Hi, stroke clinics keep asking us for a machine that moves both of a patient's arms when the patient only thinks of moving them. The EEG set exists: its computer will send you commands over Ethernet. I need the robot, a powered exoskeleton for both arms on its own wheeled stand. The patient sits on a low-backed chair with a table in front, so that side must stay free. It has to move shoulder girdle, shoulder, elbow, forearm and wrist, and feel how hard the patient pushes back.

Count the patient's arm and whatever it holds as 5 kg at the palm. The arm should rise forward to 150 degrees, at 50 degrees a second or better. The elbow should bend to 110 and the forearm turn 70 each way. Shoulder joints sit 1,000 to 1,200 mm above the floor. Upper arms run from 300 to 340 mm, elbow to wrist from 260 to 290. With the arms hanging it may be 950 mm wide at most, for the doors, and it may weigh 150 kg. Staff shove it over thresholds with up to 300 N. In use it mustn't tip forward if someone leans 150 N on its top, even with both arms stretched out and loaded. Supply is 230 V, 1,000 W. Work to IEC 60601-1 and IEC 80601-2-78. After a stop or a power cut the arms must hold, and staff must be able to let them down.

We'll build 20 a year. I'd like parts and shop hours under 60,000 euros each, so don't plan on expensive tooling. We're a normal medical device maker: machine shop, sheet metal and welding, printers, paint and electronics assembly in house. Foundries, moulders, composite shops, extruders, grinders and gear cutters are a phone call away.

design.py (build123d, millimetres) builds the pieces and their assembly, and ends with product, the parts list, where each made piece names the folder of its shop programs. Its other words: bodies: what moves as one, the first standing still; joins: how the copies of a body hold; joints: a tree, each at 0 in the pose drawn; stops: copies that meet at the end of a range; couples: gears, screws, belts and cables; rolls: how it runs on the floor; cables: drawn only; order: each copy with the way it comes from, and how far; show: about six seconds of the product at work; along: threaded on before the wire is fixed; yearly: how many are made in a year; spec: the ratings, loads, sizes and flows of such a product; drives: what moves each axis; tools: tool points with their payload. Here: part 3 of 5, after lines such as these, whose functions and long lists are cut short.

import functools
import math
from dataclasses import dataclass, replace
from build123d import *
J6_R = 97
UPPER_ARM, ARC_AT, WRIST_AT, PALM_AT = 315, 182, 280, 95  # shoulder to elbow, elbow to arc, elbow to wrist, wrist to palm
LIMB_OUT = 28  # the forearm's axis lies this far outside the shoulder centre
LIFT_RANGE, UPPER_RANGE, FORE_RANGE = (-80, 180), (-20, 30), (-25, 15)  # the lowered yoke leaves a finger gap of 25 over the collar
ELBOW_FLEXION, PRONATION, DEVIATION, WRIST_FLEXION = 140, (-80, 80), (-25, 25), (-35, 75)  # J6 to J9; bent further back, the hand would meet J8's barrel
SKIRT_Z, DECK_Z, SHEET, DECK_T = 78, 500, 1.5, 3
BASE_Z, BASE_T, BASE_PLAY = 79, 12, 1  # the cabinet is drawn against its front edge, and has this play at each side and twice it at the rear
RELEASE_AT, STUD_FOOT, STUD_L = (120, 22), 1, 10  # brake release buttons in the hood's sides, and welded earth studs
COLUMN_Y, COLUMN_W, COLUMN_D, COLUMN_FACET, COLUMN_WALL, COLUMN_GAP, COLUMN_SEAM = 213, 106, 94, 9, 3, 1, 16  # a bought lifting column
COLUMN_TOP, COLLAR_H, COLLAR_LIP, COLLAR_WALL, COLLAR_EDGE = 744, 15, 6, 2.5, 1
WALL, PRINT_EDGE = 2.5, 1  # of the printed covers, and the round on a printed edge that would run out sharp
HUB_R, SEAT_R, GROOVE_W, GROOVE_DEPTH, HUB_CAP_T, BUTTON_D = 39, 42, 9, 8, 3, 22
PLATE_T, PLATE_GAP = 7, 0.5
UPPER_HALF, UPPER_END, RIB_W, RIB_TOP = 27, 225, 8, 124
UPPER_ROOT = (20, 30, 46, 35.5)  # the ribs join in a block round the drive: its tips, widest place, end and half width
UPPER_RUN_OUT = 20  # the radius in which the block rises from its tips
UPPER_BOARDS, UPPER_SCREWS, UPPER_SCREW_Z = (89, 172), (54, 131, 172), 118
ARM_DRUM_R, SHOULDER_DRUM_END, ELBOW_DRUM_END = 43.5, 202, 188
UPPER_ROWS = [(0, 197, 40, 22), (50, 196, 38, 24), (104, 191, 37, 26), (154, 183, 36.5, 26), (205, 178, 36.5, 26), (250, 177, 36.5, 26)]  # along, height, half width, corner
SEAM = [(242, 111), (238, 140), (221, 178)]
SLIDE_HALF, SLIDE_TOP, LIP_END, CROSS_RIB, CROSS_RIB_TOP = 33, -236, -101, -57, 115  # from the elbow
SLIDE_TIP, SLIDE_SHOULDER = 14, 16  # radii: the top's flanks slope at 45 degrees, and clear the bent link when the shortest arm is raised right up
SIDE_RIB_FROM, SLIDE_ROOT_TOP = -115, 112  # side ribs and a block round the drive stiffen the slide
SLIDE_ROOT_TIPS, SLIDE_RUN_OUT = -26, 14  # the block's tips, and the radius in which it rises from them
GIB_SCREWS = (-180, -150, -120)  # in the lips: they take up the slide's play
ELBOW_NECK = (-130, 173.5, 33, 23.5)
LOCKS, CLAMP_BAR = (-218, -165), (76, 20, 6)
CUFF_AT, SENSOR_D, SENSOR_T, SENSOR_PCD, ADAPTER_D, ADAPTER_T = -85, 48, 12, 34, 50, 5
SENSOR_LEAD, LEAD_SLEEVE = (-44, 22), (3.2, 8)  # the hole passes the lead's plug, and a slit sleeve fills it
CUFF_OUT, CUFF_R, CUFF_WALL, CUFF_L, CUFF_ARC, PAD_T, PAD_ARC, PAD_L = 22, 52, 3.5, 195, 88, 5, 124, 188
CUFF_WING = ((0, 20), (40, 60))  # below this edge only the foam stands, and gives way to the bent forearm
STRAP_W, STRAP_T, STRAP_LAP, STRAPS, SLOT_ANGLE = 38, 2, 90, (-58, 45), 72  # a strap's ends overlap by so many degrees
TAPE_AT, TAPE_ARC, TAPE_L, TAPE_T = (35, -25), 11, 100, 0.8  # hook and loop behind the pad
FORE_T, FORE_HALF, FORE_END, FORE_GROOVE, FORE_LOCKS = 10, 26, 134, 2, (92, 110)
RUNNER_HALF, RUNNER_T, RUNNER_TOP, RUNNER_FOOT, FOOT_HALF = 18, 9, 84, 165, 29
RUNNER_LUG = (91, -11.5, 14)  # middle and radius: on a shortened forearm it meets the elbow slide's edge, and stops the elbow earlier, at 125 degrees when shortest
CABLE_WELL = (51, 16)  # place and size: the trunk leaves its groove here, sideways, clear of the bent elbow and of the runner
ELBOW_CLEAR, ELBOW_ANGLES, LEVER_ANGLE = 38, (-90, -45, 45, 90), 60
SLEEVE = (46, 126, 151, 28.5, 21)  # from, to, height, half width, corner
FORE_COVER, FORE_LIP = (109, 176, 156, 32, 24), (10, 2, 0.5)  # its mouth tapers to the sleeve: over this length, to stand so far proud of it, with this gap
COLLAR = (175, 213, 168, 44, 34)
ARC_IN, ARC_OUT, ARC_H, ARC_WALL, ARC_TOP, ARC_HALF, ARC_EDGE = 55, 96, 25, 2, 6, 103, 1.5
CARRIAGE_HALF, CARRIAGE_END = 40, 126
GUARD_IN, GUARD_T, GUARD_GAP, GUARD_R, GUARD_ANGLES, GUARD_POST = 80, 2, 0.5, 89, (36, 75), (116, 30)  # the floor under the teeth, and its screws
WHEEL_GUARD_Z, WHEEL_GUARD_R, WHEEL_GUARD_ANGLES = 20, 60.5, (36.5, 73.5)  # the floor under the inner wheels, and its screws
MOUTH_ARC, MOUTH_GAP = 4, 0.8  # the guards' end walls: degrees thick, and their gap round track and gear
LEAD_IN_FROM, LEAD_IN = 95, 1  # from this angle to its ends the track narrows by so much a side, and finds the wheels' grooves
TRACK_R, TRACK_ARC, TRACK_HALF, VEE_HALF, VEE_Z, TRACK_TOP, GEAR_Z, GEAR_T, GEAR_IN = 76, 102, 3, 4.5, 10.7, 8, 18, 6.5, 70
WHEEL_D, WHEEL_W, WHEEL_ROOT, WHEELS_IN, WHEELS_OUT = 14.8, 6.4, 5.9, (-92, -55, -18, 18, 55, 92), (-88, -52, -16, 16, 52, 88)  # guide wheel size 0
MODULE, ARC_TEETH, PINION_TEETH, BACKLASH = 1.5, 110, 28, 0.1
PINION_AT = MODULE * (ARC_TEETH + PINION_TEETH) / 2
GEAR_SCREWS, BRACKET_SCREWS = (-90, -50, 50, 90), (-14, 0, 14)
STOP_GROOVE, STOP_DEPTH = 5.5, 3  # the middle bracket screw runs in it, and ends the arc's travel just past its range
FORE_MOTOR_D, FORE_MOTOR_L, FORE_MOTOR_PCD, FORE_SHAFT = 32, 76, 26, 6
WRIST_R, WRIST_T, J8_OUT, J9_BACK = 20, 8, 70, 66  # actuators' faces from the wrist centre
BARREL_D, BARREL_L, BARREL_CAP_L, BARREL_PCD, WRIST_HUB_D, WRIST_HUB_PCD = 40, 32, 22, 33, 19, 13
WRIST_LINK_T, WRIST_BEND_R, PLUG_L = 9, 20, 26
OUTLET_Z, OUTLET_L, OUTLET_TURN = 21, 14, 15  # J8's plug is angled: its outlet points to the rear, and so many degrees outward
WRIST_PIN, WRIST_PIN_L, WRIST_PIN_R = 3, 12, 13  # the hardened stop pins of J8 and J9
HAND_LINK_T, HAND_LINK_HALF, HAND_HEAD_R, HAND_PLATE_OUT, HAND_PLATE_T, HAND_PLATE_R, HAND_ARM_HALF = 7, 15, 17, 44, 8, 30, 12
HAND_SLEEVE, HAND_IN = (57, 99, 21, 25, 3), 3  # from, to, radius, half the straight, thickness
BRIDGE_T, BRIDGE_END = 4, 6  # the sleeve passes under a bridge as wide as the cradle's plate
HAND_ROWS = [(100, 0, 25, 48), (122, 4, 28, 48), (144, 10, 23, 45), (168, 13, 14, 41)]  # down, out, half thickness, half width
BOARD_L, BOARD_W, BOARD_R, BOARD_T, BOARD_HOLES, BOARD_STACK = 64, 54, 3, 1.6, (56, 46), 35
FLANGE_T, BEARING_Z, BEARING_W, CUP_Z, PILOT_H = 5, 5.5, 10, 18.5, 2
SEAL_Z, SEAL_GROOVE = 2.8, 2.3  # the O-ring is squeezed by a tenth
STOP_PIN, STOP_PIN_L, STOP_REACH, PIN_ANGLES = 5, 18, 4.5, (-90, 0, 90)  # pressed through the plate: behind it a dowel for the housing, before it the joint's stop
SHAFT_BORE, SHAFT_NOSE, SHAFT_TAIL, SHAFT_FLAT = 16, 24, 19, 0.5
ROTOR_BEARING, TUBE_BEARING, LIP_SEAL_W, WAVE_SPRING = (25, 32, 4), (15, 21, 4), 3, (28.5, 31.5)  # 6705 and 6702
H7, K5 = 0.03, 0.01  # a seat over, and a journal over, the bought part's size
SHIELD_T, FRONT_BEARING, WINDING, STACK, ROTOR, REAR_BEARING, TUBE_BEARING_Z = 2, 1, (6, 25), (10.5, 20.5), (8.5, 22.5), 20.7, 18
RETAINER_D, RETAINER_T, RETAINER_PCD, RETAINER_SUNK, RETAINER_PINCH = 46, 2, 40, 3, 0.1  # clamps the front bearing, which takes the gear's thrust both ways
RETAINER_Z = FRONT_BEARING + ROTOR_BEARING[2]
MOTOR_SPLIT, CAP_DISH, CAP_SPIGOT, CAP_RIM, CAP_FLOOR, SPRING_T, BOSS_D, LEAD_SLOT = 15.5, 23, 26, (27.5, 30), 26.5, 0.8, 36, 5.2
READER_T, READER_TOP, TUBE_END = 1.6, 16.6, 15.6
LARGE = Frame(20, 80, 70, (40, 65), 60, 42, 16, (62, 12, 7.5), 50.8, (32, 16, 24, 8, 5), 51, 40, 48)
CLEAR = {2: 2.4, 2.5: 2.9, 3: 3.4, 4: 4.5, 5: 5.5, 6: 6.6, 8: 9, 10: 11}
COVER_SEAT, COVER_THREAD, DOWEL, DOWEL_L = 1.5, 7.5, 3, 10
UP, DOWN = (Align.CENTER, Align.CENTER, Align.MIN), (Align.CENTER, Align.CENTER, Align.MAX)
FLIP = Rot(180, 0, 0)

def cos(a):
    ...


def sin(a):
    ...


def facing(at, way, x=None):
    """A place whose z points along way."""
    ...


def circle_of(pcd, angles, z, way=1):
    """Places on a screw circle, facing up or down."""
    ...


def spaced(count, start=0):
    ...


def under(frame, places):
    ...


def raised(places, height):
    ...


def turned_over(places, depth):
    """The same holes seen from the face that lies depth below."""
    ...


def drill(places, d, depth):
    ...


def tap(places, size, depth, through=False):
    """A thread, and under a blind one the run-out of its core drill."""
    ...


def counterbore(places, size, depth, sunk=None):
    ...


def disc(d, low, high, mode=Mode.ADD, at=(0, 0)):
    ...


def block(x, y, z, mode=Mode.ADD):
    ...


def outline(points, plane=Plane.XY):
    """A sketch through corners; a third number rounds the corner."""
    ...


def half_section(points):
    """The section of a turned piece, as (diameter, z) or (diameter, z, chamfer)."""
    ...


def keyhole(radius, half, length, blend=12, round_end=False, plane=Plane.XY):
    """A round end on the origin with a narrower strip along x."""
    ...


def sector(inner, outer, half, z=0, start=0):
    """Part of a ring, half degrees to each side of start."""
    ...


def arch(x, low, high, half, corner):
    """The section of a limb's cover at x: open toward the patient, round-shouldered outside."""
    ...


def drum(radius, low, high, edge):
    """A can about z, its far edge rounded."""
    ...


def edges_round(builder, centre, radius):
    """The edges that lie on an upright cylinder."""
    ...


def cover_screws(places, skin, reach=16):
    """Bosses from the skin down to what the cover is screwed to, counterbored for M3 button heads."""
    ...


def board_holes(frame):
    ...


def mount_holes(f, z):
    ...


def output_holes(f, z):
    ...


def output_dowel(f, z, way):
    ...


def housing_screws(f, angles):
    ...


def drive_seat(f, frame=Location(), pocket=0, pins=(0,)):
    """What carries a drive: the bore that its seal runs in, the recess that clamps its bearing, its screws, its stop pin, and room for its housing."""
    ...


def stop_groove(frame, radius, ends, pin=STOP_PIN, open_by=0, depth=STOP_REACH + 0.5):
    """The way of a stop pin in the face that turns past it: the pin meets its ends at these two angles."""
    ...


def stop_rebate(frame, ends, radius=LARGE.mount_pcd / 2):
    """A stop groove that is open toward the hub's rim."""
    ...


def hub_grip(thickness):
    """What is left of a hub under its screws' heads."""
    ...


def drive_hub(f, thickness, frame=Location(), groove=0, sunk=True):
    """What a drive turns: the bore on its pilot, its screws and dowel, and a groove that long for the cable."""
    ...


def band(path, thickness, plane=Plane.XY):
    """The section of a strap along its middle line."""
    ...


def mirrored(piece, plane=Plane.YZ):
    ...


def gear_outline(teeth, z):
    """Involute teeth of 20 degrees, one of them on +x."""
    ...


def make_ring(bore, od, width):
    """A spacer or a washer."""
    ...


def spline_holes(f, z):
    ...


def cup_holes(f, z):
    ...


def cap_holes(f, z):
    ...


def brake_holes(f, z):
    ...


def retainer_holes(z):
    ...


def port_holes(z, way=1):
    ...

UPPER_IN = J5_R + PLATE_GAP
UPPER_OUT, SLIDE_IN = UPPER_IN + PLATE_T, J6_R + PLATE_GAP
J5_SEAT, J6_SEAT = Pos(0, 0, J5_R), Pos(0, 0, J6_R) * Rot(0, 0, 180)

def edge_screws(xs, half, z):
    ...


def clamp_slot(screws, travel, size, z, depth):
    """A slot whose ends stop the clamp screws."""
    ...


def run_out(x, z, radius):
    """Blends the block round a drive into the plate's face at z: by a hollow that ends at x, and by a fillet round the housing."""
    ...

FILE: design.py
@functools.cache
def make_upper_arm_plate():
    tips, widest, root_end, wide = UPPER_ROOT
    half = [(tips, wide), (widest, wide, 10), (root_end, UPPER_HALF, 10), (UPPER_END, UPPER_HALF)]
    with BuildPart() as plate:
        disc(2 * SEAT_R, UPPER_IN, UPPER_OUT)
        extrude(outline(half + [(x, -y, *r) for x, y, *r in half[::-1]], Plane.XY.offset(UPPER_IN)), RIB_TOP - UPPER_IN, dir=(0, 0, 1))
        with BuildSketch(Plane.XY.offset(UPPER_OUT)):  # between the ribs
            with Locations((root_end + 2, 0)):
                RectangleRounded(UPPER_END, 2 * (UPPER_HALF - RIB_W), 12, align=(Align.MIN, Align.CENTER))
        extrude(amount=RIB_TOP - UPPER_OUT, mode=Mode.SUBTRACT)
        run_out(tips, UPPER_OUT, UPPER_RUN_OUT)
        for x in UPPER_BOARDS:  # the boards lie on lands
            block((x - BOARD_HOLES[0] / 2 + 4.5, x + BOARD_HOLES[0] / 2 - 4.5), (-SEAT_R, SEAT_R), (RIB_TOP - 2, RIB_TOP), Mode.SUBTRACT)
            tap(board_holes(Pos(x, 0, RIB_TOP)), 3, COVER_THREAD)
        drive_seat(LARGE, J5_SEAT)
        clamp_slot([UPPER_ARM + x for x in LOCKS], UPPER_RANGE, 6, UPPER_IN, PLATE_T)
        tap(edge_screws(UPPER_SCREWS, UPPER_HALF, UPPER_SCREW_Z), 3, RIB_W, through=True)
    return plate.part


def upper_body(inset):
    with BuildPart() as body:
        loft([arch(x, UPPER_OUT + 0.5 - inset, high - inset, half - inset, corner - inset) for x, high, half, corner in UPPER_ROWS])
        add(drum(ARM_DRUM_R - inset, UPPER_OUT + 0.5 - inset, SHOULDER_DRUM_END - inset, 18 - inset))
        if not inset:
            fillet([e for e in body.edges() if e.geom_type == GeomType.BSPLINE and 0 < e.center().X < 46], 14)
    return body.part


@functools.cache
def make_upper_arm_cover():
    with BuildPart() as cover:
        add(skin := upper_body(0))
        add(upper_body(WALL), mode=Mode.SUBTRACT)
        with BuildSketch(Plane.XZ):  # the slanting mouth, in which the elbow cover slides
            with BuildLine():
                mouth = ThreePointArc(*SEAM)
                Polyline(mouth @ 1, (SEAM[2][0], 200), (300, 200), (300, 100), (SEAM[0][0], 100), mouth @ 0)
            make_face()
        extrude(amount=60, both=True, mode=Mode.SUBTRACT)
        cover_screws(under(J5_SEAT, housing_screws(LARGE, (-90, 90))) + edge_screws(UPPER_SCREWS, UPPER_HALF, UPPER_SCREW_Z), skin)
    return cover.part


def cross_rib_screws():
    return edge_screws([CROSS_RIB], SLIDE_HALF - WALL, UPPER_IN + 5.5)


def gib_screws():
    return edge_screws(GIB_SCREWS, SLIDE_HALF, UPPER_IN + PLATE_T / 2)


def sensor_holes(z, way):
    return circle_of(SENSOR_PCD, spaced(4, 45), z, way)


@functools.cache
def make_elbow_slide():
    """About the elbow's axis."""
    with BuildPart() as slide:
        extrude(keyhole(SEAT_R, SLIDE_HALF, 12 - LIP_END, plane=Plane.XY.offset(SLIDE_IN).rotated((0, 0, 180))), PLATE_T)
        apex = SLIDE_TOP - SLIDE_TIP * (math.sqrt(2) - 1)
        half = [(apex + SLIDE_HALF, SLIDE_HALF, SLIDE_SHOULDER), (LIP_END - 12, SLIDE_HALF), (LIP_END, SLIDE_HALF - WALL)]
        extrude(outline([(apex, 0, SLIDE_TIP), *half, *[(x, -y, *r) for x, y, *r in half[::-1]]], Plane.XY.offset(SLIDE_IN)), 2 * PLATE_T, dir=(0, 0, 1))
        block((apex, LIP_END), (-UPPER_HALF - 0.1, UPPER_HALF + 0.1), (UPPER_IN, UPPER_OUT), Mode.SUBTRACT)  # leaves the lips that guide the upper arm plate
        with BuildSketch(Plane.XY.offset(UPPER_IN)):  # side ribs, which go on from the lips, and the cross rib
            with Locations((CROSS_RIB + 8, 0)):
                Rectangle(CROSS_RIB + 8 - SIDE_RIB_FROM, 2 * (SLIDE_HALF - WALL), align=(Align.MAX, Align.CENTER))
            with Locations((CROSS_RIB - 8, 0)):
                RectangleRounded(-SIDE_RIB_FROM, 2 * UPPER_HALF + 0.2, 4, align=(Align.MAX, Align.CENTER), mode=Mode.SUBTRACT)
        extrude(amount=CROSS_RIB_TOP - UPPER_IN)
        block((CROSS_RIB, SLIDE_ROOT_TIPS), (WALL - SLIDE_HALF, SLIDE_HALF - WALL), (UPPER_IN, SLIDE_ROOT_TOP))
        run_out(SLIDE_ROOT_TIPS, UPPER_IN, SLIDE_RUN_OUT)
        drive_seat(LARGE, J6_SEAT)
        drill([Pos(x, 0, UPPER_IN) for x in LOCKS], CLEAR[6], PLATE_T)
        drill([Pos(SENSOR_LEAD[0], j * SENSOR_LEAD[1], SLIDE_ROOT_TOP) for j in (-1, 1)], LEAD_SLEEVE[1] + 0.1, SLIDE_ROOT_TOP - SLIDE_IN)
        counterbore(under(Pos(CUFF_AT, 0), sensor_holes(UPPER_IN, 1)), 3, PLATE_T)
        tap(cross_rib_screws(), 3, COVER_THREAD)
        tap(gib_screws(), 3, SLIDE_HALF - UPPER_HALF, through=True)
    return slide.part

@functools.cache
def make_lead_sleeve():
    with BuildPart() as sleeve:
        add(make_ring(*LEAD_SLEEVE, SLIDE_ROOT_TOP - SLIDE_IN))
        block((0, LEAD_SLEEVE[1]), (-0.15, 0.15), (0, SLIDE_ROOT_TOP - SLIDE_IN), Mode.SUBTRACT)
    return sleeve.part


@functools.cache
def make_clamp_bar():
    with BuildPart() as bar:
        with BuildSketch():
            RectangleRounded(*CLAMP_BAR[:2], 3)
        extrude(amount=CLAMP_BAR[2])
        tap([Pos(i * (LOCKS[1] - LOCKS[0]) / 2, 0, CLAMP_BAR[2]) for i in (-1, 1)], 6, CLAMP_BAR[2], through=True)
    return bar.part


@functools.cache
def make_thumb_screw():
    with BuildPart() as screw:
        revolve(half_section([(0, -20), (6, -20, 0.7), (6, 0), (12, 0), (12, 3), (8, 3), (8, 12), (12, 12, 0.5), (12, 19, 1), (0, 19)]), Axis.Z)
    return screw.part


@functools.cache
def make_clamping_lever():
    with BuildPart() as lever:
        revolve(half_section([(0, -20), (6, -20, 0.7), (6, 0), (13, 0), (13, 5), (16, 5), (16, 13, 1.5), (0, 13)]), Axis.Z)
        with BuildSketch(Plane.XY.offset(7)):
            with Locations((30, 0)):
                SlotOverall(66, 10)
        extrude(amount=5)
    return lever.part


def elbow_body(inset):
    start, high, half, corner = ELBOW_NECK
    with BuildPart() as body:
        extrude(arch(start - inset, UPPER_IN + 0.3 - inset, high - inset, half - inset, corner - inset), inset - start)
        add(drum(ARM_DRUM_R - inset, UPPER_IN + 0.3 - inset, ELBOW_DRUM_END - inset, 12 - inset))
        if not inset:
            fillet([e for e in body.edges() if -46 < e.center().X < -20 and e.center().Z > UPPER_OUT and e.length < 100], 8)
    return body.part


@functools.cache
def make_elbow_cover():
    with BuildPart() as cover:
        add(skin := elbow_body(0))
        add(elbow_body(WALL), mode=Mode.SUBTRACT)
        block((ELBOW_NECK[0], LIP_END + 0.5), (-50, 50), (0, RIB_TOP), Mode.SUBTRACT)  # only the tongue goes on, into the upper cover
        block((LIP_END, SLIDE_ROOT_TIPS), (WALL - SLIDE_HALF - 0.3, SLIDE_HALF - WALL + 0.3), (0, CROSS_RIB_TOP + 0.5), Mode.SUBTRACT)  # play round the side ribs
        cover_screws(under(J6_SEAT, housing_screws(LARGE, ELBOW_ANGLES)) + cross_rib_screws(), skin, 8)
    return cover.part


@functools.cache
def make_force_sensor():
    with BuildPart() as sensor:
        revolve(half_section([(0, 0), (SENSOR_D, 0, 0.5), (SENSOR_D, SENSOR_T - 2), (SENSOR_D - 4, SENSOR_T - 2), (SENSOR_D - 4, SENSOR_T), (0, SENSOR_T)]), Axis.Z)
        tap(sensor_holes(0, -1), 3, 7.5, through=True)
        tap(adapter_holes(SENSOR_T), 3, 7.5, through=True)
    return sensor.part


def adapter_holes(z):
    return circle_of(SENSOR_PCD - 10, spaced(4), z)


@functools.cache
def make_sensor_adapter():
    with BuildPart() as adapter:
        revolve(half_section([(0, 0), (ADAPTER_D, 0, 0.5), (ADAPTER_D, ADAPTER_T, 0.5), (0, ADAPTER_T)]), Axis.Z)
        drill(adapter_holes(ADAPTER_T), CLEAR[3], ADAPTER_T)
    return adapter.part


# The cuff stands about its own axis: z down the limb, x toward the sensor.
CUFF_FACE = SLIDE_IN - SENSOR_T - ADAPTER_T - CUFF_OUT
CUFF_MOUNT = facing((CUFF_FACE, 0, 0), (-1, 0, 0), (0, 0, 1))
CUFF_GRIP = 5


def tape_places():
    return [Rot(0, 0, j * TAPE_AT[0]) * Pos(0, 0, TAPE_AT[1]) for j in (-1, 1)]


@functools.cache
def make_cuff_shell():
    inner, end, (wing_top, wing_low), loop = CUFF_R - CUFF_WALL, CUFF_L / 2 + 0.5, CUFF_WING, CUFF_R + STRAP_T + 0.5
    with BuildPart() as shell:
        extrude(sector(inner, CUFF_R, CUFF_ARC), CUFF_L / 2, both=True)
        extrude(outline([(0, 10.5 - end, 6), (45, -end, 20), (70, -end), (70, end), (45, end), (*wing_low, 20), (*wing_top, 6)], Plane.XZ), 80, both=True, mode=Mode.INTERSECT)
        fillet([e for e in edges_round(shell, (0, 0), CUFF_R) if wing_top[1] < (e @ 0.5).Z < CUFF_L / 2 - 1], PRINT_EDGE)
        with BuildSketch(Plane(CUFF_MOUNT)):
            Circle(ADAPTER_D / 2 - 1)
        extrude(until=Until.NEXT)
        for z in STRAPS:  # a belt loop for each strap
            block((loop, loop + WALL), (-8, 8), (z - STRAP_W / 2 - 4, z + STRAP_W / 2 + 4))
            for k in (-1, 1):
                block((CUFF_R - 2, loop), (-8, 8), (z + k * (STRAP_W / 2 + 0.5), z + k * (STRAP_W / 2 + 4)))
        for z in (STRAPS[0], sum(STRAPS) / 2):  # slots along the wings
            with Locations((0, 0, z)), PolarLocations(CUFF_R, 2, -SLOT_ANGLE, 4 * SLOT_ANGLE):
                Box(12, 4, STRAP_W + 2, mode=Mode.SUBTRACT)
        for place in tape_places():
            extrude(sector(inner - 1, inner + 2 * TAPE_T, TAPE_ARC + 3).moved(place), TAPE_L / 2 + 1, both=True, mode=Mode.SUBTRACT)
        counterbore(under(CUFF_MOUNT, adapter_holes(20)), 3, 20, 20 - CUFF_GRIP)
    return shell.part


@functools.cache
def make_tape(layer):
    """Loop tape on the pad (0) or hook tape in the shell (1): the pad pulls out for washing, and bares the shell's screws."""
    inner = CUFF_R - CUFF_WALL + layer * TAPE_T
    with BuildPart() as tape:
        extrude(sector(inner, inner + TAPE_T, TAPE_ARC), TAPE_L / 2, both=True)
    return tape.part


@functools.cache
def make_cuff_pad():
    with BuildPart() as pad:
        extrude(sector(CUFF_R - CUFF_WALL - PAD_T, CUFF_R - CUFF_WALL, PAD_ARC), PAD_L / 2, both=True)
    return pad.part


@functools.cache
def make_cuff_strap():
    """It goes all round, through its belt loop, and closes on itself by hook and loop at any girth."""
    radius, step = CUFF_R + STRAP_T / 2, (STRAP_T + 0.2) / cos(STRAP_LAP / 2)
    with BuildLine() as path:
        inner = CenterArc((0, 0), radius, 180 - STRAP_LAP / 2, 270 + STRAP_LAP / 2)
        Line(inner @ 1, (-step, radius))
        CenterArc((-step, 0), radius, 90, 90 + STRAP_LAP / 2)
    with BuildPart() as strap:
        extrude(band(path.edges(), STRAP_T), STRAP_W / 2, both=True)
        extrude(sector(radius, radius + STRAP_T + 0.5, STRAP_LAP / 4, start=180), STRAP_W / 2 - 2, both=True)  # the hook patch, pressed shut
    return strap.part


# ================================================================ forearm: about the elbow's axis
FORE_IN, RUNNER_IN = J6_R - FORE_T, J6_R - FORE_GROOVE
RUNNER_OUT = RUNNER_IN + RUNNER_T
ARC_PLACE = facing((ARC_AT, 0, LIMB_OUT), (1, 0, 0), (0, 0, 1))


def sleeve_screws():
    return edge_screws([SLEEVE[0] + 10], FORE_HALF, FORE_IN + FORE_T / 2)


@functools.cache
def make_forearm_link():
    """The left one. Its stop keeps the elbow from bending backward."""
    with BuildPart() as link:
        extrude(keyhole(HUB_R, FORE_HALF, FORE_END, plane=Plane.XY.offset(FORE_IN)), FORE_T)
        with BuildSketch(Plane.XY.offset(RUNNER_IN)):  # the runner's groove
            with Locations((FORE_END, 0)):
                RectangleRounded(2 * (FORE_END - RUNNER_TOP - FORE_RANGE[0] + 2), 2 * RUNNER_HALF + 0.2, 8)
        extrude(amount=FORE_GROOVE, mode=Mode.SUBTRACT)
        drive_hub(LARGE, FORE_T, Pos(0, 0, J6_R), groove=CABLE_WELL[0])
        drill([Pos(CABLE_WELL[0], 0, J6_R)], CABLE_WELL[1], FORE_T - 3.5)
        clamp_slot(FORE_LOCKS, FORE_RANGE, 5, FORE_IN, FORE_T)
        stop_rebate(Pos(0, 0, J6_R), (180, 180 + ELBOW_FLEXION))
        tap(sleeve_screws(), 3, COVER_THREAD)
    return link.part


@functools.cache
def make_right_forearm_link():
    return mirrored(make_forearm_link(), Plane.XZ)


def runner_screws(z):
    """In the arc's frame."""
    return [Pos(66, y, z) for y in (-9, 0, 9)]


def runner_cover_screws():
    return edge_screws([RUNNER_FOOT + 5], FOOT_HALF, RUNNER_OUT - 5)


@functools.cache
def make_forearm_runner():
    """The left one."""
    lug_x, lug_y, lug_r = RUNNER_LUG
    with BuildPart() as runner:
        with BuildSketch(Plane.XY.offset(FORE_IN)) as plan:
            with Locations((RUNNER_TOP + RUNNER_HALF, 0)):
                Circle(RUNNER_HALF)
                Rectangle(ARC_AT - RUNNER_TOP - RUNNER_HALF, 2 * RUNNER_HALF, align=(Align.MIN, Align.CENTER))
            with Locations((RUNNER_FOOT, 0)):
                Rectangle(ARC_AT - RUNNER_FOOT, 2 * FOOT_HALF, align=(Align.MIN, Align.CENTER))
            fillet([v for v in plan.vertices() if abs(v.X - RUNNER_FOOT) + abs(abs(v.Y) - RUNNER_HALF) < 0.01], 5.5)
        extrude(amount=RUNNER_OUT - FORE_IN)
        block((0, RUNNER_FOOT), (-FOOT_HALF, FOOT_HALF), (FORE_IN, RUNNER_IN), Mode.SUBTRACT)
        with BuildSketch(Plane.XY.offset(SLIDE_IN)):
            with Locations((lug_x, lug_y)):
                Circle(lug_r)
            with Locations((RUNNER_TOP + RUNNER_HALF, 0), (FORE_END, 0)):
                Circle(RUNNER_HALF - 1)
            make_hull()
        extrude(amount=RUNNER_OUT - SLIDE_IN)
        tap([Pos(x, 0, RUNNER_OUT) for x in FORE_LOCKS], 5, RUNNER_T, through=True)
        tap(under(ARC_PLACE, runner_screws(0)), 4, 12)
        tap(runner_cover_screws(), 3, COVER_THREAD)
    return runner.part


@functools.cache
def make_right_forearm_runner():
    return mirrored(make_forearm_runner(), Plane.XZ)


def sleeve_body(inset):
    start, end, high, half, corner = SLEEVE
    slant = 180 - ELBOW_FLEXION
    with BuildPart() as body:
        extrude(arch(start - inset, FORE_IN + 1 - inset, high - inset, half - inset, corner - inset), end - start + 2 * inset)
        with Locations(Rot(0, 0, 90 - slant) * Pos(ELBOW_CLEAR + inset, 0, J6_R - 0.3 + 9 * bool(inset))):  # cut back far, to give way to the upper arm when the elbow is bent right up
            Box(100, 300, 100, align=(Align.MAX, Align.CENTER, Align.MIN), mode=Mode.SUBTRACT)
    return body.part


@functools.cache
def make_left_forearm_sleeve():
    with BuildPart() as cover:
        add(skin := sleeve_body(0))
        add(sleeve_body(WALL), mode=Mode.SUBTRACT)
        cover_screws(sleeve_screws(), skin)
    return cover.part


@functools.cache
def make_right_forearm_sleeve():
    return mirrored(make_left_forearm_sleeve(), Plane.XZ)


def carriage_screws():
    return edge_screws([107], CARRIAGE_HALF, ARC_TOP / 2 + 0.5)


def forearm_body(inset):
    start, end, high, half, corner = FORE_COVER
    top, bottom, *wide = COLLAR
    low, (taper, proud, gap) = J6_R - 4 - inset, FORE_LIP
    with BuildPart() as body:
        mouth = arch(start - inset, low, *[size + (gap if inset else proud) for size in SLEEVE[2:]])
        loft([mouth, *[arch(x, low, high - inset, half - inset, corner - inset) for x in (start + taper, end + inset)]], ruled=True)
        narrow = arch(top - 4 + inset, low, high - inset - 1, half - inset - 1, corner - inset)
        loft([narrow, *[arch(x, low, *[size - inset for size in wide]) for x in (top + 3 + inset, bottom + inset)]], ruled=True)
    return body.part


@functools.cache
def make_forearm_cover():
    with BuildPart() as cover:
        add(skin := forearm_body(0))
        add(forearm_body(WALL), mode=Mode.SUBTRACT)
        cover_screws(runner_cover_screws() + under(ARC_PLACE, carriage_screws()), skin, 8)
        with Locations(ARC_PLACE * Pos(0, 0, -0.3)):  # the arc passes through
            Cylinder(ARC_OUT + 0.5, 60, align=UP, mode=Mode.SUBTRACT)
    return cover.part


# ================================================================ forearm arc: z down the forearm, x outward
WHEEL_Z = VEE_Z - WHEEL_W / 2


def wheel_places():
    return circle_of(2 * (TRACK_R - VEE_HALF - WHEEL_ROOT), WHEELS_IN, WHEEL_Z) + circle_of(2 * (TRACK_R + VEE_HALF + WHEEL_ROOT), WHEELS_OUT, WHEEL_Z)


def fore_motor_screws():
    return under(Pos(PINION_AT, 0), circle_of(FORE_MOTOR_PCD, spaced(4, 45), ARC_TOP))


def guard_screws(z):
    return circle_of(2 * GUARD_R, [j * a for j in (-1, 1) for a in GUARD_ANGLES], z) + [Pos(GUARD_POST[0], j * GUARD_POST[1], z) for j in (-1, 1)]


def wheel_guard_screws(z):
    return circle_of(2 * WHEEL_GUARD_R, [j * a for j in (-1, 1) for a in WHEEL_GUARD_ANGLES], z)


def end_walls(inner, outer, low, high):
    """Across both mouths of the arc housing."""
    for j in (-1, 1):
        extrude(sector(inner, outer, MOUTH_ARC / 2, low, j * (ARC_HALF - MOUTH_ARC / 2)), high - low)


@functools.cache
def make_forearm_motor():
    """The case of a planetary gearmotor, hanging under z = 0."""
    d, length, bore = FORE_MOTOR_D, FORE_MOTOR_L, FORE_SHAFT + 0.1
    with BuildPart() as case:
        revolve(half_section([(0, -length), (d - 2, -length, 1), (d - 2, -0.5 * length), (d, -0.5 * length), (d, 0, 0.5), (18.9, 0), (18.9, 2), (bore, 2), (bore, -10), (0, -10)]), Axis.Z)
        tap(circle_of(FORE_MOTOR_PCD, spaced(4, 45), 0), 3, 7.5, through=True)
    return case.part


@functools.cache
def make_forearm_motor_shaft():
    with BuildPart() as shaft:
        disc(FORE_SHAFT, -9.9, ARC_H - 1)
        block((FORE_SHAFT / 2 - SHAFT_FLAT, FORE_SHAFT), (-FORE_SHAFT, FORE_SHAFT), (4, ARC_H), Mode.SUBTRACT)
    return shaft.part


@functools.cache
def make_arc_housing():  # the same on both arms
    with BuildPart() as housing:
        with BuildSketch() as plan:
            add(sector(ARC_IN, ARC_OUT, ARC_HALF))
            add(outline([(70, -CARRIAGE_HALF), (CARRIAGE_END, -CARRIAGE_HALF, 21), (CARRIAGE_END, CARRIAGE_HALF, 21), (70, CARRIAGE_HALF)]))
            fillet([v for v in plan.vertices() if abs(abs(v.Y) - CARRIAGE_HALF) < 0.01 and v.X < ARC_OUT], 4.5)
        extrude(amount=ARC_TOP)
        chamfer(housing.edges().group_by(Axis.Z)[0], ARC_EDGE)
        extrude(sector(ARC_IN, ARC_IN + ARC_WALL, ARC_HALF, ARC_TOP), ARC_H - ARC_TOP)
        with BuildSketch(Plane.XY.offset(ARC_TOP)) as inner:  # bosses for the wheel guard
            add(sector(ARC_IN, ARC_IN + ARC_WALL, ARC_HALF))
            for angle in (j * a for j in (-1, 1) for a in WHEEL_GUARD_ANGLES):
                with Locations(Rot(0, 0, angle) * Pos(WHEEL_GUARD_R - 5, 0)):
                    SlotCenterToCenter(10, 7)
            Circle(ARC_IN, mode=Mode.SUBTRACT)
            fillet([v for v in inner.vertices() if abs(math.hypot(v.X, v.Y) - ARC_IN - ARC_WALL) < 0.01 and abs(math.degrees(math.atan2(v.Y, v.X))) < ARC_HALF - 1], 2.6)
        extrude(amount=WHEEL_GUARD_Z - ARC_TOP)
        gap = math.degrees(math.asin(CARRIAGE_HALF / ARC_OUT)) + 1  # the outer wall is open for the pinion, under the cover
        with BuildSketch(Plane.XY.offset(ARC_TOP)) as wall:
            for j in (-1, 1):
                add(sector(ARC_OUT - ARC_WALL, ARC_OUT, (ARC_HALF - gap) / 2, start=j * (ARC_HALF + gap) / 2))
            for place in guard_screws(0)[:-2]:  # bosses for the guard
                with Locations(Rot(0, 0, math.degrees(math.atan2(place.position.Y, place.position.X))) * Pos(GUARD_R + 5, 0)):
                    SlotCenterToCenter(10, 7)
            fillet([v for v in wall.vertices() if abs(math.hypot(v.X, v.Y) - ARC_OUT + ARC_WALL) < 0.01 and gap + 1 < abs(math.degrees(math.atan2(v.Y, v.X))) < ARC_HALF - 1], 2.6)
            Circle(ARC_OUT, mode=Mode.INTERSECT)
            with Locations(*guard_screws(0)[-2:]):
                Circle(3.5)
        extrude(amount=ARC_H - ARC_TOP)
        tap(guard_screws(ARC_H) + wheel_guard_screws(WHEEL_GUARD_Z), 3, COVER_THREAD)
        with Locations(*wheel_places()):
            Cylinder(3, WHEEL_Z - ARC_TOP, align=DOWN)
        tap(wheel_places(), 4, WHEEL_Z, through=True)
        extrude(sector(TRACK_R - STOP_GROOVE / 2, TRACK_R + STOP_GROOVE / 2, PRONATION[1] + 1, ARC_TOP), -STOP_DEPTH, mode=Mode.SUBTRACT)
        drill(track_holes((-PRONATION[1] - 1, PRONATION[1] + 1), ARC_TOP), STOP_GROOVE, STOP_DEPTH)
        drill(runner_screws(ARC_TOP), CLEAR[4], ARC_TOP)
        drill(fore_motor_screws(), CLEAR[3], ARC_TOP)
        disc(19, 0, ARC_TOP, Mode.SUBTRACT, (PINION_AT, 0))
        tap(carriage_screws(), 3, COVER_THREAD)
    return housing.part


@functools.cache
def make_gear_guard():
    """A floor under the pinion and the arc's teeth that fills the cover's mouth, and at each end a wall that stands close to teeth and track."""
    *_, high, half, corner = COLLAR
    end, half, corner, tips = high - LIMB_OUT - WALL - GUARD_GAP, half - WALL - GUARD_GAP, corner - WALL - GUARD_GAP, MODULE * (ARC_TEETH + 2) / 2
    with BuildPart() as guard:
        with BuildSketch(Plane.XY.offset(ARC_H)):
            add(sector(GUARD_IN, ARC_OUT, ARC_HALF))
            add(outline([(GUARD_IN - 5, -half), (end, -half, corner), (end, half, corner), (GUARD_IN - 5, half)]))
            Circle(GUARD_IN, mode=Mode.SUBTRACT)
        extrude(amount=GUARD_T)
        end_walls(tips + MOUTH_GAP, ARC_OUT - ARC_WALL - 0.3, GEAR_Z - MOUTH_GAP, ARC_H)
        end_walls(TRACK_R + VEE_HALF + GUARD_GAP, ARC_OUT - ARC_WALL - 0.3, ARC_TOP + GUARD_GAP, GEAR_Z - MOUTH_GAP)
        drill(guard_screws(ARC_H + GUARD_T), CLEAR[3], GUARD_T)
    return guard.part


@functools.cache
def make_wheel_guard():
    """A floor under the inner wheels, and at each end a wall that stands close to the track."""
    inner, outer = ARC_IN + ARC_WALL + 0.3, GEAR_IN - MOUTH_GAP
    with BuildPart() as guard:
        extrude(sector(inner, outer, ARC_HALF, WHEEL_GUARD_Z), GUARD_T)
        end_walls(inner, outer, GEAR_Z - MOUTH_GAP, WHEEL_GUARD_Z)
        end_walls(inner, TRACK_R - VEE_HALF - GUARD_GAP, ARC_TOP + GUARD_GAP, GEAR_Z - MOUTH_GAP)
        drill(wheel_guard_screws(WHEEL_GUARD_Z + GUARD_T), CLEAR[3], GUARD_T)
    return guard.part


@functools.cache
def make_guide_wheel():
    """Vee wheel; the outer ones take up the play by their eccentric bushes."""  # wheel, bearing and bush are drawn as one
    root, flank = 2 * WHEEL_ROOT, WHEEL_D / 2 - WHEEL_ROOT
    with BuildPart() as wheel:
        revolve(half_section([(4, 0), (WHEEL_D, 0), (WHEEL_D, WHEEL_W / 2 - flank), (root, WHEEL_W / 2), (WHEEL_D, WHEEL_W / 2 + flank), (WHEEL_D, WHEEL_W), (4, WHEEL_W)]), Axis.Z)
    return wheel.part


def track_side():
    """One side of the track's section, from its middle."""
    ridge, tip = VEE_HALF - TRACK_HALF, VEE_HALF - 0.25
    return [(TRACK_HALF - 0.04, TRACK_TOP), (TRACK_HALF - 0.04, VEE_Z - ridge), (tip - 0.04, VEE_Z - 0.25), (tip - 0.04, VEE_Z + 0.25), (TRACK_HALF - 0.04, VEE_Z + ridge), (TRACK_HALF - 0.04, GEAR_Z)]


def track_section():
    return [(2 * (TRACK_R + r), z) for r, z in track_side()] + [(2 * (TRACK_R - r), z) for r, z in track_side()[::-1]]


def lead_ins():
    """For each side of each end: where the straight lead-in leaves the track's web, its way to the end, and the way out of the metal."""
    for j in (-1, 1):
        for side in (-1, 1):
            web = TRACK_R + side * track_side()[0][0]
            start, end = [Vector(r * cos(a), j * r * sin(a)) for r, a in ((web, LEAD_IN_FROM), (web - side * LEAD_IN, TRACK_ARC))]
            along = (end - start).normalized()
            yield start, end - start, along.cross(Vector(0, 0, j * side))


def track_holes(angles, z):
    return circle_of(2 * TRACK_R, angles, z)


@functools.cache
def make_arc_track():
    with BuildPart() as track:
        revolve(half_section(track_section()), Axis.Z)
        extrude(sector(ARC_IN, ARC_OUT, TRACK_ARC), ARC_H, mode=Mode.INTERSECT)
        flank = [(r - track_side()[0][0], z) for r, z in track_side()]
        for start, run, out in lead_ins():
            scrap = outline([(0, TRACK_TOP - 1), *flank[1:-1], (0, GEAR_Z + 1), (VEE_HALF, GEAR_Z + 1), (VEE_HALF, TRACK_TOP - 1)], Plane(start - run / 4, out, out.cross(Vector(0, 0, 1))))
            extrude(scrap, 1.5 * run.length, dir=run, mode=Mode.SUBTRACT)
        tap(track_holes(GEAR_SCREWS + BRACKET_SCREWS, GEAR_Z), 3, GEAR_Z - TRACK_TOP, through=True)
    return track.part


GEAR_HALF = 360 / ARC_TEETH * 29.5  # it ends in a gap


@functools.cache
def make_arc_gear():
    with BuildPart() as gear:
        extrude(gear_outline(ARC_TEETH, GEAR_Z), GEAR_T, dir=(0, 0, 1))
        extrude(sector(GEAR_IN, ARC_OUT, GEAR_HALF), 2 * ARC_H, mode=Mode.INTERSECT)
        counterbore(track_holes(GEAR_SCREWS, GEAR_Z + GEAR_T), 3, GEAR_T)
        drill(track_holes(BRACKET_SCREWS, GEAR_Z + GEAR_T), CLEAR[3], GEAR_T)
    return gear.part


PINION_HUB, PINION_SCREW_Z = 18, 14


@functools.cache
def make_pinion():
    with BuildPart() as pinion:
        extrude(gear_outline(PINION_TEETH, GEAR_Z), GEAR_T - 0.5, dir=(0, 0, 1))
        disc(PINION_HUB, 10, GEAR_Z)
        disc(FORE_SHAFT + 0.05, 0, 2 * ARC_H, Mode.SUBTRACT)
        tap([facing((PINION_HUB / 2, 0, PINION_SCREW_Z), (1, 0, 0))], 4, PINION_HUB / 2, through=True)
    return pinion.part


# ================================================================ wrist and hand
WRIST_Z = WRIST_AT - ARC_AT
J8_SEAT = facing((J8_OUT, 0, WRIST_Z), (1, 0, 0), (0, 0, -1))  # in the arc's frame
WRIST_FOOT_T, HUB_OUT = 9.5, WRIST_T + 1
J8_PINS, J9_PINS = (0, 180), (180,)


def barrel_holes(z):
    return circle_of(BARREL_PCD, spaced(4, 45), z, -1)


def wrist_hub_holes(z):
    return circle_of(WRIST_HUB_PCD, spaced(6), z, -1)


def wrist_pins(angles):
    """From 1 under the actuator's face, through its seat, into the link that it turns."""
    return circle_of(2 * WRIST_PIN_R, angles, -1, -1)


def barrel_seat(frame, pins):
    drill([frame], WRIST_HUB_D + 1, WRIST_T)
    counterbore(under(frame, barrel_holes(-WRIST_T)), 2.5, WRIST_T, 3)
    drill(under(frame, circle_of(2 * WRIST_PIN_R, pins, 0)), WRIST_PIN - 2 * K5, WRIST_T)


@functools.cache
def make_wrist_bracket():
    top = GEAR_Z + GEAR_T
    with BuildPart() as bracket:
        with BuildSketch(Plane(J8_SEAT)):
            Circle(WRIST_R)
            with Locations((WRIST_Z - top - WRIST_FOOT_T / 2, 0)):
                Rectangle(WRIST_FOOT_T, 48)
            make_hull()
        extrude(amount=-WRIST_T)
        with BuildSketch(Plane.XY.offset(top)):  # the foot passes inside the gear guard
            with Locations((J8_OUT, 0)):
                Rectangle(20, 48, align=(Align.MIN, Align.CENTER))
            Circle(GUARD_IN - GUARD_GAP, mode=Mode.INTERSECT)
        extrude(amount=WRIST_FOOT_T)
        barrel_seat(J8_SEAT, J8_PINS)
        drill(track_holes(BRACKET_SCREWS, top + WRIST_FOOT_T), CLEAR[3], WRIST_FOOT_T)
    return bracket.part


@functools.cache
def make_actuator_case():
    with BuildPart() as case:
        revolve(half_section([(WRIST_HUB_D + 0.2, 0), (BARREL_D, 0, 0.5), (BARREL_D, 5), (BARREL_D - 1, 5), (BARREL_D - 1, 7), (BARREL_D, 7), (BARREL_D, BARREL_L, 0.4), (BARREL_D - 3, BARREL_L), (BARREL_D - 3, BARREL_L + BARREL_CAP_L - 2.5, 0.5),
                              (0, BARREL_L + BARREL_CAP_L - 2.5), (0, 10), (WRIST_HUB_D + 0.2, 10)]), Axis.Z)
        tap(barrel_holes(0), 2.5, 7, through=True)
        drill([*BUS_SOCKETS, SENSOR_SOCKET], 7, 6)
    return case.part


*BUS_SOCKETS, SENSOR_SOCKET = [Rot(0, 0, a) * facing((BARREL_D / 2, 0, z), (1, 0, 0)) for a, z in ((0, 24), (90, 24), (45, 14))]  # supply and data go in at one and on at the other


@functools.cache
def make_actuator_output():
    with BuildPart() as hub:
        disc(WRIST_HUB_D, -HUB_OUT, 9.9)
        disc(6, -HUB_OUT - 2, -HUB_OUT)  # pilot
        tap(wrist_hub_holes(-HUB_OUT), 2.5, 7, through=True)
    return hub.part


@functools.cache
def make_barrel_cap():
    with BuildPart() as cap:
        revolve(half_section([(BARREL_D - 2.95, 0, 0.3), (BARREL_D, 0, 0.4), (BARREL_D, BARREL_CAP_L, 1.5), (0, BARREL_CAP_L), (0, BARREL_CAP_L - 2), (BARREL_D - 2.95, BARREL_CAP_L - 2)]), Axis.Z)
    return cap.part


def plug_section(d, *head):
    return half_section([(0, -6), (7, -6), (7, 0), (d, 0), (d, 9), (d - 1, 9), (d - 1, 11), (d, 11), *head, (0, PLUG_L)])


@functools.cache
def make_plug(d, tail):
    """A screw-locked round plug with a moulded strain relief."""
    with BuildPart() as plug:
        revolve(plug_section(d, (d, 20), (tail, PLUG_L)), Axis.Z)
    return plug.part


@functools.cache
def make_angled_plug(d, tail):
    """The same plug with its strain relief along x."""
    with BuildPart() as plug:
        revolve(plug_section(d, (d, PLUG_L, 0.5)), Axis.Z)
        with Locations(facing((0, 0, OUTLET_Z), (1, 0, 0))):
            Cone((d - 1) / 2, tail / 2, OUTLET_L, align=UP)
    return plug.part


# The wrist link stands on the wrist centre: x outward, y to the rear.
WRIST_HUB = facing((J8_OUT - HUB_OUT, 0, 0), (1, 0, 0), (0, 0, 1))
J9_SEAT = facing((0, J9_BACK, 0), (0, 1, 0), (-1, 0, 0))


@functools.cache
def make_wrist_link():
    out, back = J8_OUT - HUB_OUT, J9_BACK - WRIST_T
    with BuildPart() as link:
        extrude(outline([(out, 0), (out, J9_BACK, WRIST_BEND_R + WRIST_LINK_T), (0, J9_BACK), (0, back), (out - WRIST_LINK_T, back, WRIST_BEND_R), (out - WRIST_LINK_T, 0)]), WRIST_R, both=True)
        with Locations(WRIST_HUB):
            Cylinder(WRIST_R, WRIST_LINK_T, align=DOWN)
        with Locations(J9_SEAT):
            Cylinder(WRIST_R, WRIST_T, align=DOWN)
        barrel_seat(J9_SEAT, J9_PINS)
        for pin in J8_PINS:
            stop_groove(WRIST_HUB, WRIST_PIN_R, [pin + a for a in DEVIATION], WRIST_PIN, depth=WRIST_PIN_L - WRIST_T + 0.5)
        drill([WRIST_HUB], 6.05, WRIST_LINK_T)
        counterbore(under(WRIST_HUB, wrist_hub_holes(-WRIST_LINK_T)), 2.5, WRIST_LINK_T, 3)
    return link.part


HAND_BACK = J9_BACK - HUB_OUT - HAND_LINK_T  # the hand link's front face


def hand_bolts(z, way):
    return [facing((HAND_PLATE_OUT + HAND_PLATE_T / 2, PALM_AT + j * 6.5, z), (0, 0, way)) for j in (-1, 1)]


@functools.cache
def make_hand_link():
    """On J9's axis: x outward, y down."""
    half, end, top, low = HAND_LINK_HALF, HAND_PLATE_OUT + HAND_PLATE_T + 2, PALM_AT - HAND_ARM_HALF, PALM_AT + HAND_ARM_HALF
    with BuildPart() as link:
        with BuildSketch() as side:
            add(outline([(half, 0), (half, top, 16), (end, top, 4), (end, low, 4), (-half, low, 30), (-half, 0)]))
            Circle(HAND_HEAD_R)
            fillet([v for v in side.vertices() if abs(abs(v.X) - half) < 0.01 and v.Y < HAND_HEAD_R], 12)
        extrude(amount=HAND_LINK_T / 2, both=True)
        stop_groove(Pos(0, 0, HAND_LINK_T / 2), WRIST_PIN_R, [-a for a in WRIST_FLEXION], WRIST_PIN, depth=HAND_LINK_T)  # right through, so that one link serves both arms
        drill([Pos(0, 0, HAND_LINK_T)], 6.05, 2 * HAND_LINK_T)
        drill(wrist_hub_holes(-HAND_LINK_T), CLEAR[2.5], 2 * HAND_LINK_T)
        drill(hand_bolts(HAND_LINK_T, 1), CLEAR[4], 2 * HAND_LINK_T)
    return link.part


@functools.cache
def make_wrist_ring():
    """Stands round the hub's screws, and covers the stop's slot."""
    with BuildPart() as ring:
        revolve(half_section([(WRIST_HUB_D, 0), (2 * HAND_HEAD_R - 1, 0), (2 * HAND_HEAD_R - 1, HUB_CAP_T, 1), (WRIST_HUB_D, HUB_CAP_T, 0.8)]), Axis.Z)
    return ring.part


@functools.cache
def make_hand_plate():
    """On the sensor's axis: x to the rear, z outward."""
    with BuildPart() as plate:
        extrude(keyhole(HAND_PLATE_R, HAND_ARM_HALF, HAND_BACK, 10), HAND_PLATE_T)
        counterbore(sensor_holes(HAND_PLATE_T, 1), 3, HAND_PLATE_T, 4.2)
        tap([facing((HAND_BACK, j * 6.5, HAND_PLATE_T / 2), (1, 0, 0)) for j in (-1, 1)], 4, 11)
    return plate.part


# Cradle and sleeve stand on the wrist centre: z down, x outward.
CRADLE_FACE = HAND_PLATE_OUT - SENSOR_T - ADAPTER_T
CRADLE_MOUNT = facing((CRADLE_FACE, 0, PALM_AT), (-1, 0, 0), (0, 0, 1))


def finger_cup(inset):
    sections = []
    for k, (down, out, thick, wide) in enumerate(HAND_ROWS):
        with BuildSketch(Plane.XY.offset(down + inset * ((k == len(HAND_ROWS) - 1) - (k == 0)))) as section:
            with Locations((out, 0)):
                Ellipse(thick - inset, wide - inset)
        sections.append(section.sketch)
    with BuildPart() as cup:
        loft(sections)
    return cup.part


@functools.cache
def make_hand_cradle():
    """The cup is open at its tip, so that long fingers pass through and every wrist comes to lie on J8 and J9."""
    top, low, radius, straight, thick = HAND_SLEEVE
    face, slot, start = radius - HAND_IN, thick + 0.3, top - BRIDGE_END
    plate, holes = CRADLE_FACE - face, under(CRADLE_MOUNT, adapter_holes(CRADLE_FACE - face))
    with BuildPart() as bridge:  # the back of the hand lies on it
        with BuildSketch(Plane.YZ.offset(face)):
            with Locations((0, (top + low) / 2)):
                RectangleRounded(2 * straight, low - top + 2 * BRIDGE_END, 3)
        extrude(amount=-slot - BRIDGE_T)
        fillet(bridge.edges().group_by(Axis.X)[0], BRIDGE_T / 2)
    with BuildPart() as cradle:
        add(finger_cup(0))
        add(finger_cup(WALL), mode=Mode.SUBTRACT)
        block((CRADLE_FACE, 100), (-60, 60), (0, PALM_AT + ADAPTER_D / 2 + 9), Mode.SUBTRACT)
        extrude(outline([(-straight, start, 3), (straight, start, 3), (straight, low + 30), (-straight, low + 30)], Plane.YZ.offset(CRADLE_FACE)), plate, dir=(-1, 0, 0))
        add(bridge.part)
        with BuildSketch(Plane.XZ):
            with Locations((face - slot / 2, (top + low) / 2)):
                SlotCenterToCenter(low - top, slot, rotation=90)
        extrude(amount=straight, both=True, mode=Mode.SUBTRACT)
        counterbore(raised(holes, slot + BRIDGE_T), 3, plate + slot + BRIDGE_T, plate + slot + BRIDGE_T - CUFF_GRIP)
        drill(raised(holes[:1], 50), CLEAR[4], 50)  # for the key
    return cradle.part


@functools.cache
def make_hand_sleeve():
    """A padded strap round the hand and under the cradle's bridge; it closes over the palm by hook and loop."""
    top, low, radius, straight, thick = HAND_SLEEVE
    middle, lap = radius - thick / 2, radius + thick / 2 + 0.2
    with BuildLine() as path:
        Line((-middle, straight - 3), (-middle, -straight))
        CenterArc((0, -straight), middle, 180, 180)
        Line((middle, -straight), (middle, straight))
        CenterArc(((middle - lap) / 2, straight), (middle + lap) / 2, 0, 180)
        Line((-lap, straight), (-lap, -straight))
    with BuildPart() as sleeve:
        extrude(band(path.edges(), thick, Plane((-HAND_IN, 0, top))), low - top, dir=(0, 0, 1))
        block((-HAND_IN - lap, -HAND_IN - middle), (6 - straight, straight - 6), (top + 2, low - 2))  # the hook patch, pressed shut
    return sleeve.part

@functools.cache
def make_driver_board():
    with BuildPart() as board:
        with BuildSketch():
            RectangleRounded(BOARD_L, BOARD_W, BOARD_R)
        extrude(amount=BOARD_T)
        drill(board_holes(Pos(0, 0, BOARD_T)), 3.2, BOARD_T)
    return board.part


# ================================================================ where every copy stands, what it moves with, and the order of assembly
PLACES, BODIES, FASTENERS = {}, {"base": []}, {}
JOINS, JOINTS, COUPLES, DRIVES, STOPS, TOOLS, CABLES, WHEELS = [], [], [], [], [], [], [], []
ORIGIN, COLUMN = Location(), Pos(0, COLUMN_Y)
STANDARDS = {"Cap screw": "ISO4762", "Button screw": "ISO7380", "Cover screw": "ISO7380", "Set screw": "ISO4026", "Hex screw": "ISO4017"}
SCREW_FINISH = {"Cover screw": "blackened steel", "Button screw": "zinc steel"}


def listed(vector):
    return [round(v, 5) + 0.0 for v in Vector(vector)]


def point(frame, at=(0, 0, 0)):
    return listed((frame * Pos(*at)).position)


def way(frame, along=(0, 0, 1)):
    return listed((frame * Pos(*along)).position - frame.position)


def copy(name, body, place):
    PLACES.setdefault(name, []).append(place)
    BODIES.setdefault(body, []).append(f"{name}-{len(PLACES[name])}")
    return BODIES[body][-1]


def join(a, b, how):
    JOINS.append([a, b, how])


def joint(name, on, moves, frame, along=(0, 0, 1), kind="hinge", **more):
    JOINTS.append({"name": name, "type": kind, "on": on, "moves": moves, "at": point(frame), "axis": way(frame, along), **more})


def stopped(name, limits, *between):
    STOPS.extend({"joint": name, "at": at, "between": list(between)} for at in limits)


def driven(name, by, rated, peak, speed, brake):
    DRIVES.append({"joint": name, "by": by, "rated": rated, "peak": peak, "speed": speed, "brake": brake})


class Bench:
    """A group that is put together aside, step by step."""

    def __init__(self, name):
        self.name, self.steps = name, []

    def bring(self, copies, frame=ORIGIN, along=(0, 0, 1), travel=60, **more):
        straight = {"from": way(frame, along), "travel": travel} if self.steps and "path" not in more else {}
        self.steps.append({"put": copies, **straight, **more})
        return copies

    def put(self, name, body, place, along=(0, 0, 1), travel=60, **more):
        return self.bring([copy(name, body, place)], place, along, travel, **more)[0]

    def put_all(self, name, body, places, along=(0, 0, 1), travel=60, **more):
        return self.bring([copy(name, body, place) for place in places], places[0], along, travel, **more)

    def thread(self, name, body, place):
        """A strap through its belt loops."""
        self.steps.append({"put": [strap := copy(name, body, place)], "in_place": "threaded"})
        return strap

    def take(self, group, frame=ORIGIN, along=(0, 0, 1), travel=120, **more):
        self.steps.append({"group": group.name, "steps": group.steps})
        self.bring(["@" + group.name], frame, along, travel, **more)

    def screw(self, kind, size, length, body, places, sunk=0, travel=None, **more):
        """Screws whose heads bear sunk below places; those that point the same way go in at one step."""
        name, ways = f"{kind} M{size}x{length}", {}
        FASTENERS[name] = {"bought": f"{STANDARDS[kind]} M{size}x{length}", **({"finish": SCREW_FINISH[kind]} if kind in SCREW_FINISH else {})}
        for place in raised(places, -sunk):
            ways.setdefault(tuple(round(v, 3) for v in way(place)), []).append(place)
        return [c for same in ways.values() for c in self.put_all(name, body, same, travel=travel or length + sunk + 6, **more)]

    def bolt(self, kind, size, length, places, grip):
        """Screws through grip, with nuts behind."""
        self.screw(kind, size, length, "base", places)
        self.nuts(size, turned_over(places, grip))

    def nuts(self, size, places):
        FASTENERS[f"Nut M{size}"] = {"bought": f"ISO4032 M{size}"}
        self.put_all(f"Nut M{size}", "base", places, travel=20)

    def earth(self, sheet, place):
        """A stud that is welded on before the sheet is coated, with the lug of its earth wire."""
        join(self.put("Earth stud", "base", place, travel=20), sheet, "weld")
        self.put("Earth lug", "base", place * Pos(0, 0, STUD_FOOT), travel=20)
        self.nuts(5, [place * Pos(0, 0, STUD_FOOT + 1)])

    def cover(self, name, body, frame, screws, along=(0, 0, 1), travel=110):
        shell = self.put(name, body, frame, along, travel)
        self.screw("Cover screw", 3, 8, body, screws, -COVER_SEAT, 45)
        return shell

    def board(self, body, frame):
        self.put("Driver board", body, frame, travel=30)
        self.screw("Cap screw", 3, 8, body, board_holes(frame), -BOARD_T)


def ball_bearing(bench, name, inner_body, outer_body, place, along=(0, 0, 1)):
    return bench.bring([copy(name + " inner ring", inner_body, place), copy(name + " outer ring", outer_body, place)], place, along)


def drive_unit(name, d, seat, hub, fixed, turning, speed, sense=1):
    """One joint drive on the bench. Its housing stands on seat and moves with fixed; its flange stands on hub and moves with turning.
    Reader, brake, motor and gear come off again from the rear, each by its screws; the two encoder rings are pulled."""
    f, kind, rotor, size = d.frame, d.name, name + " rotor", "Large" if d.frame is LARGE else "Heavy"
    motor, cup = seat * Pos(0, 0, d.shield_z), hub * Pos(0, 0, CUP_Z)
    unit = Bench(name + " drive")
    flange = unit.put(size + " output flange", turning, hub)
    join(unit.put("Dowel", turning, hub * output_dowel(f, FLANGE_T - DOWEL_L, 1)[0], (0, 0, -1), 20), flange, "press")
    join(unit.put("Cable bush", turning, hub, (0, 0, -1), 20), flange, "press")
    unit.put(size + " O-ring", turning, hub * Pos(0, 0, SEAL_Z), (0, 0, -1), 20)
    tube = unit.put(kind + " cable tube", turning, hub)
    join(tube, flange, "glue")
    unit.bring([copy(size + " roller bearing inner ring", turning, hub * Pos(0, 0, BEARING_Z)), copy(size + " roller bearing outer ring", fixed, seat * Pos(0, 0, BEARING_Z))], seat, travel=100)
    unit.put(size + " clamp disc", turning, hub, travel=100)
    unit.put(kind + " drive housing", fixed, seat, travel=100)
    flexspline, _ = unit.bring([copy(kind + " flexspline", turning, cup), copy(kind + " circular spline", fixed, seat * Pos(0, 0, d.spline_z))], seat, travel=100)
    unit.screw("Cap screw", f.boss[4], d.screws[0], turning, under(hub, cup_holes(f, CUP_Z + d.boss_t)), travel=100)

    spindle, steady = Bench(name + " spindle"), motor * Pos(0, 0, TUBE_BEARING_Z)
    shaft = spindle.put(kind + " rotor shaft", rotor, motor)
    join(ball_bearing(spindle, "Tube bearing", turning, rotor, steady, (0, 0, -1))[1], shaft, "glue")
    join(spindle.put("Lip seal", rotor, steady * Pos(0, 0, -LIP_SEAL_W), (0, 0, -1)), shaft, "press")
    magnets = spindle.put(size + " rotor", rotor, motor)
    join(magnets, shaft, "glue")
    join(ball_bearing(spindle, "Rotor bearing", rotor, fixed, motor * Pos(0, 0, REAR_BEARING))[0], shaft, "press")
    shield = Bench(name + " shield")
    shield.put(size + " motor shield", fixed, motor)
    join(ball_bearing(shield, "Rotor bearing", rotor, fixed, motor * Pos(0, 0, FRONT_BEARING))[0], shaft, "press")
    shield.put("Bearing retainer", fixed, motor * Pos(0, 0, RETAINER_Z), travel=20)
    shield.screw("Cap screw", 2, 4, fixed, under(motor, retainer_holes(0)), RETAINER_SUNK)
    spindle.take(shield, motor, (0, 0, -1), 60)
    generator = spindle.put(kind + " wave generator", rotor, motor, (0, 0, -1))
    join(generator, shaft, "glue")
    unit.take(spindle, seat)
    unit.screw("Cap screw", 3, d.screws[1], fixed, under(motor, spline_holes(f, SHIELD_T)), travel=70)

    field = Bench(name + " motor")
    housing = field.put(size + " motor housing", fixed, motor)
    stator, _ = field.bring([copy(size + " stator", fixed, motor), copy(size + " winding", fixed, motor)], seat, (0, 0, -1))
    join(stator, housing, "glue")
    unit.take(field, seat)
    unit.put("Wave spring", fixed, motor * Pos(0, 0, REAR_BEARING + ROTOR_BEARING[2]))
    unit.put(size + " rear cap", fixed, motor)
    unit.screw("Cap screw", 2.5, 20, fixed, under(motor, cap_holes(f, CAP_RIM[1])))
    brake = motor * Pos(0, 0, CAP_FLOOR)
    unit.bring([copy(size + " brake", fixed, brake), copy(size + " brake disc", rotor, brake)], seat)
    join(unit.put("Rotor encoder ring", rotor, brake), shaft, "press")
    join(unit.put("Output encoder ring", turning, hub * Pos(0, 0, d.shield_z + CAP_FLOOR)), tube, "press")
    unit.put(size + " encoder reader", fixed, brake)
    unit.screw("Cap screw", 2.5, 20, fixed, under(brake, brake_holes(f, READER_TOP)))

    joint(rotor, fixed, rotor, motor, (0, 0, sense))
    COUPLES.append({"follows": rotor, "drive": name, "ratio": -d.ratio, "between": [generator, flexspline], "unit": True})
    driven(name, [stator, magnets], d.rated, d.peak, speed, True)
    return unit


def mount_drive(bench, unit, f, seat, body, plate, pin_angle=0):
    """Gives the stop pin, which also takes the housing's torque."""
    pin = bench.put("Stop pin", body, seat * circle_of(f.mount_pcd, [pin_angle], -STOP_REACH)[0], travel=40)
    join(pin, plate, "press")
    bench.take(unit, seat)
    bench.screw("Cap screw", 3, 10, body, under(seat, mount_holes(f, PLATE_GAP)), 3.2)
    return pin


def screw_hub(bench, f, hub, thickness, body, sunk=True):
    grip = hub_grip(thickness) if sunk else thickness
    bench.screw("Cap screw", 3, 16 if grip > 10 else 14 if grip == 10 else 10, body, under(hub, output_holes(f, -thickness)), thickness - grip)


def cap_hub(bench, link, hub, thickness, body, button=True):
    place = hub * Pos(0, 0, HUB_CAP_T - thickness) * FLIP
    join(cap := bench.put("Hub ring" if button else "Hub cap", body, place, travel=12), link, "press")
    if button:
        join(bench.put("Hub button", body, place, travel=12), cap, "press")


def panel_part(bench, name, place):
    """A button or socket, and its nut behind the sheet."""
    if name == "Stop button":
        bench.bring([copy(name, "base", place), copy("Stop button head", "base", place)], place)
    else:
        bench.put(name, "base", place)
    bench.put("Panel nut", "base", place * Pos(0, 0, -SHEET - 3), (0, 0, -1), 45)


def handle(name, foot, body, feet, top, how):
    """A bent tube on its two feet."""
    bench = Bench(name.lower())
    bar = bench.put(name, body, Pos(0, feet[0].position.Y, top))
    for end in bench.put_all(foot, body, feet, (0, 0, -1), 30):
        join(end, bar, how)
    return bench


def plan_lift(robot):
    outer, _, inner = robot.bring([copy("Outer tube", "base", COLUMN), copy("Collar", "base", COLUMN), copy("Inner tube", "yoke", COLUMN)])
    robot.screw("Cap screw", 8, 30, "base", under(COLUMN, port_holes(BASE_Z, -1)))
    joint("lift", "base", "yoke", COLUMN * Pos(0, 0, COLUMN_TOP), kind="slide", range=list(LIFT_RANGE))
    stopped("lift", LIFT_RANGE, inner, outer)
    driven("lift", [outer, inner], 2000, 3000, 11.3, True)
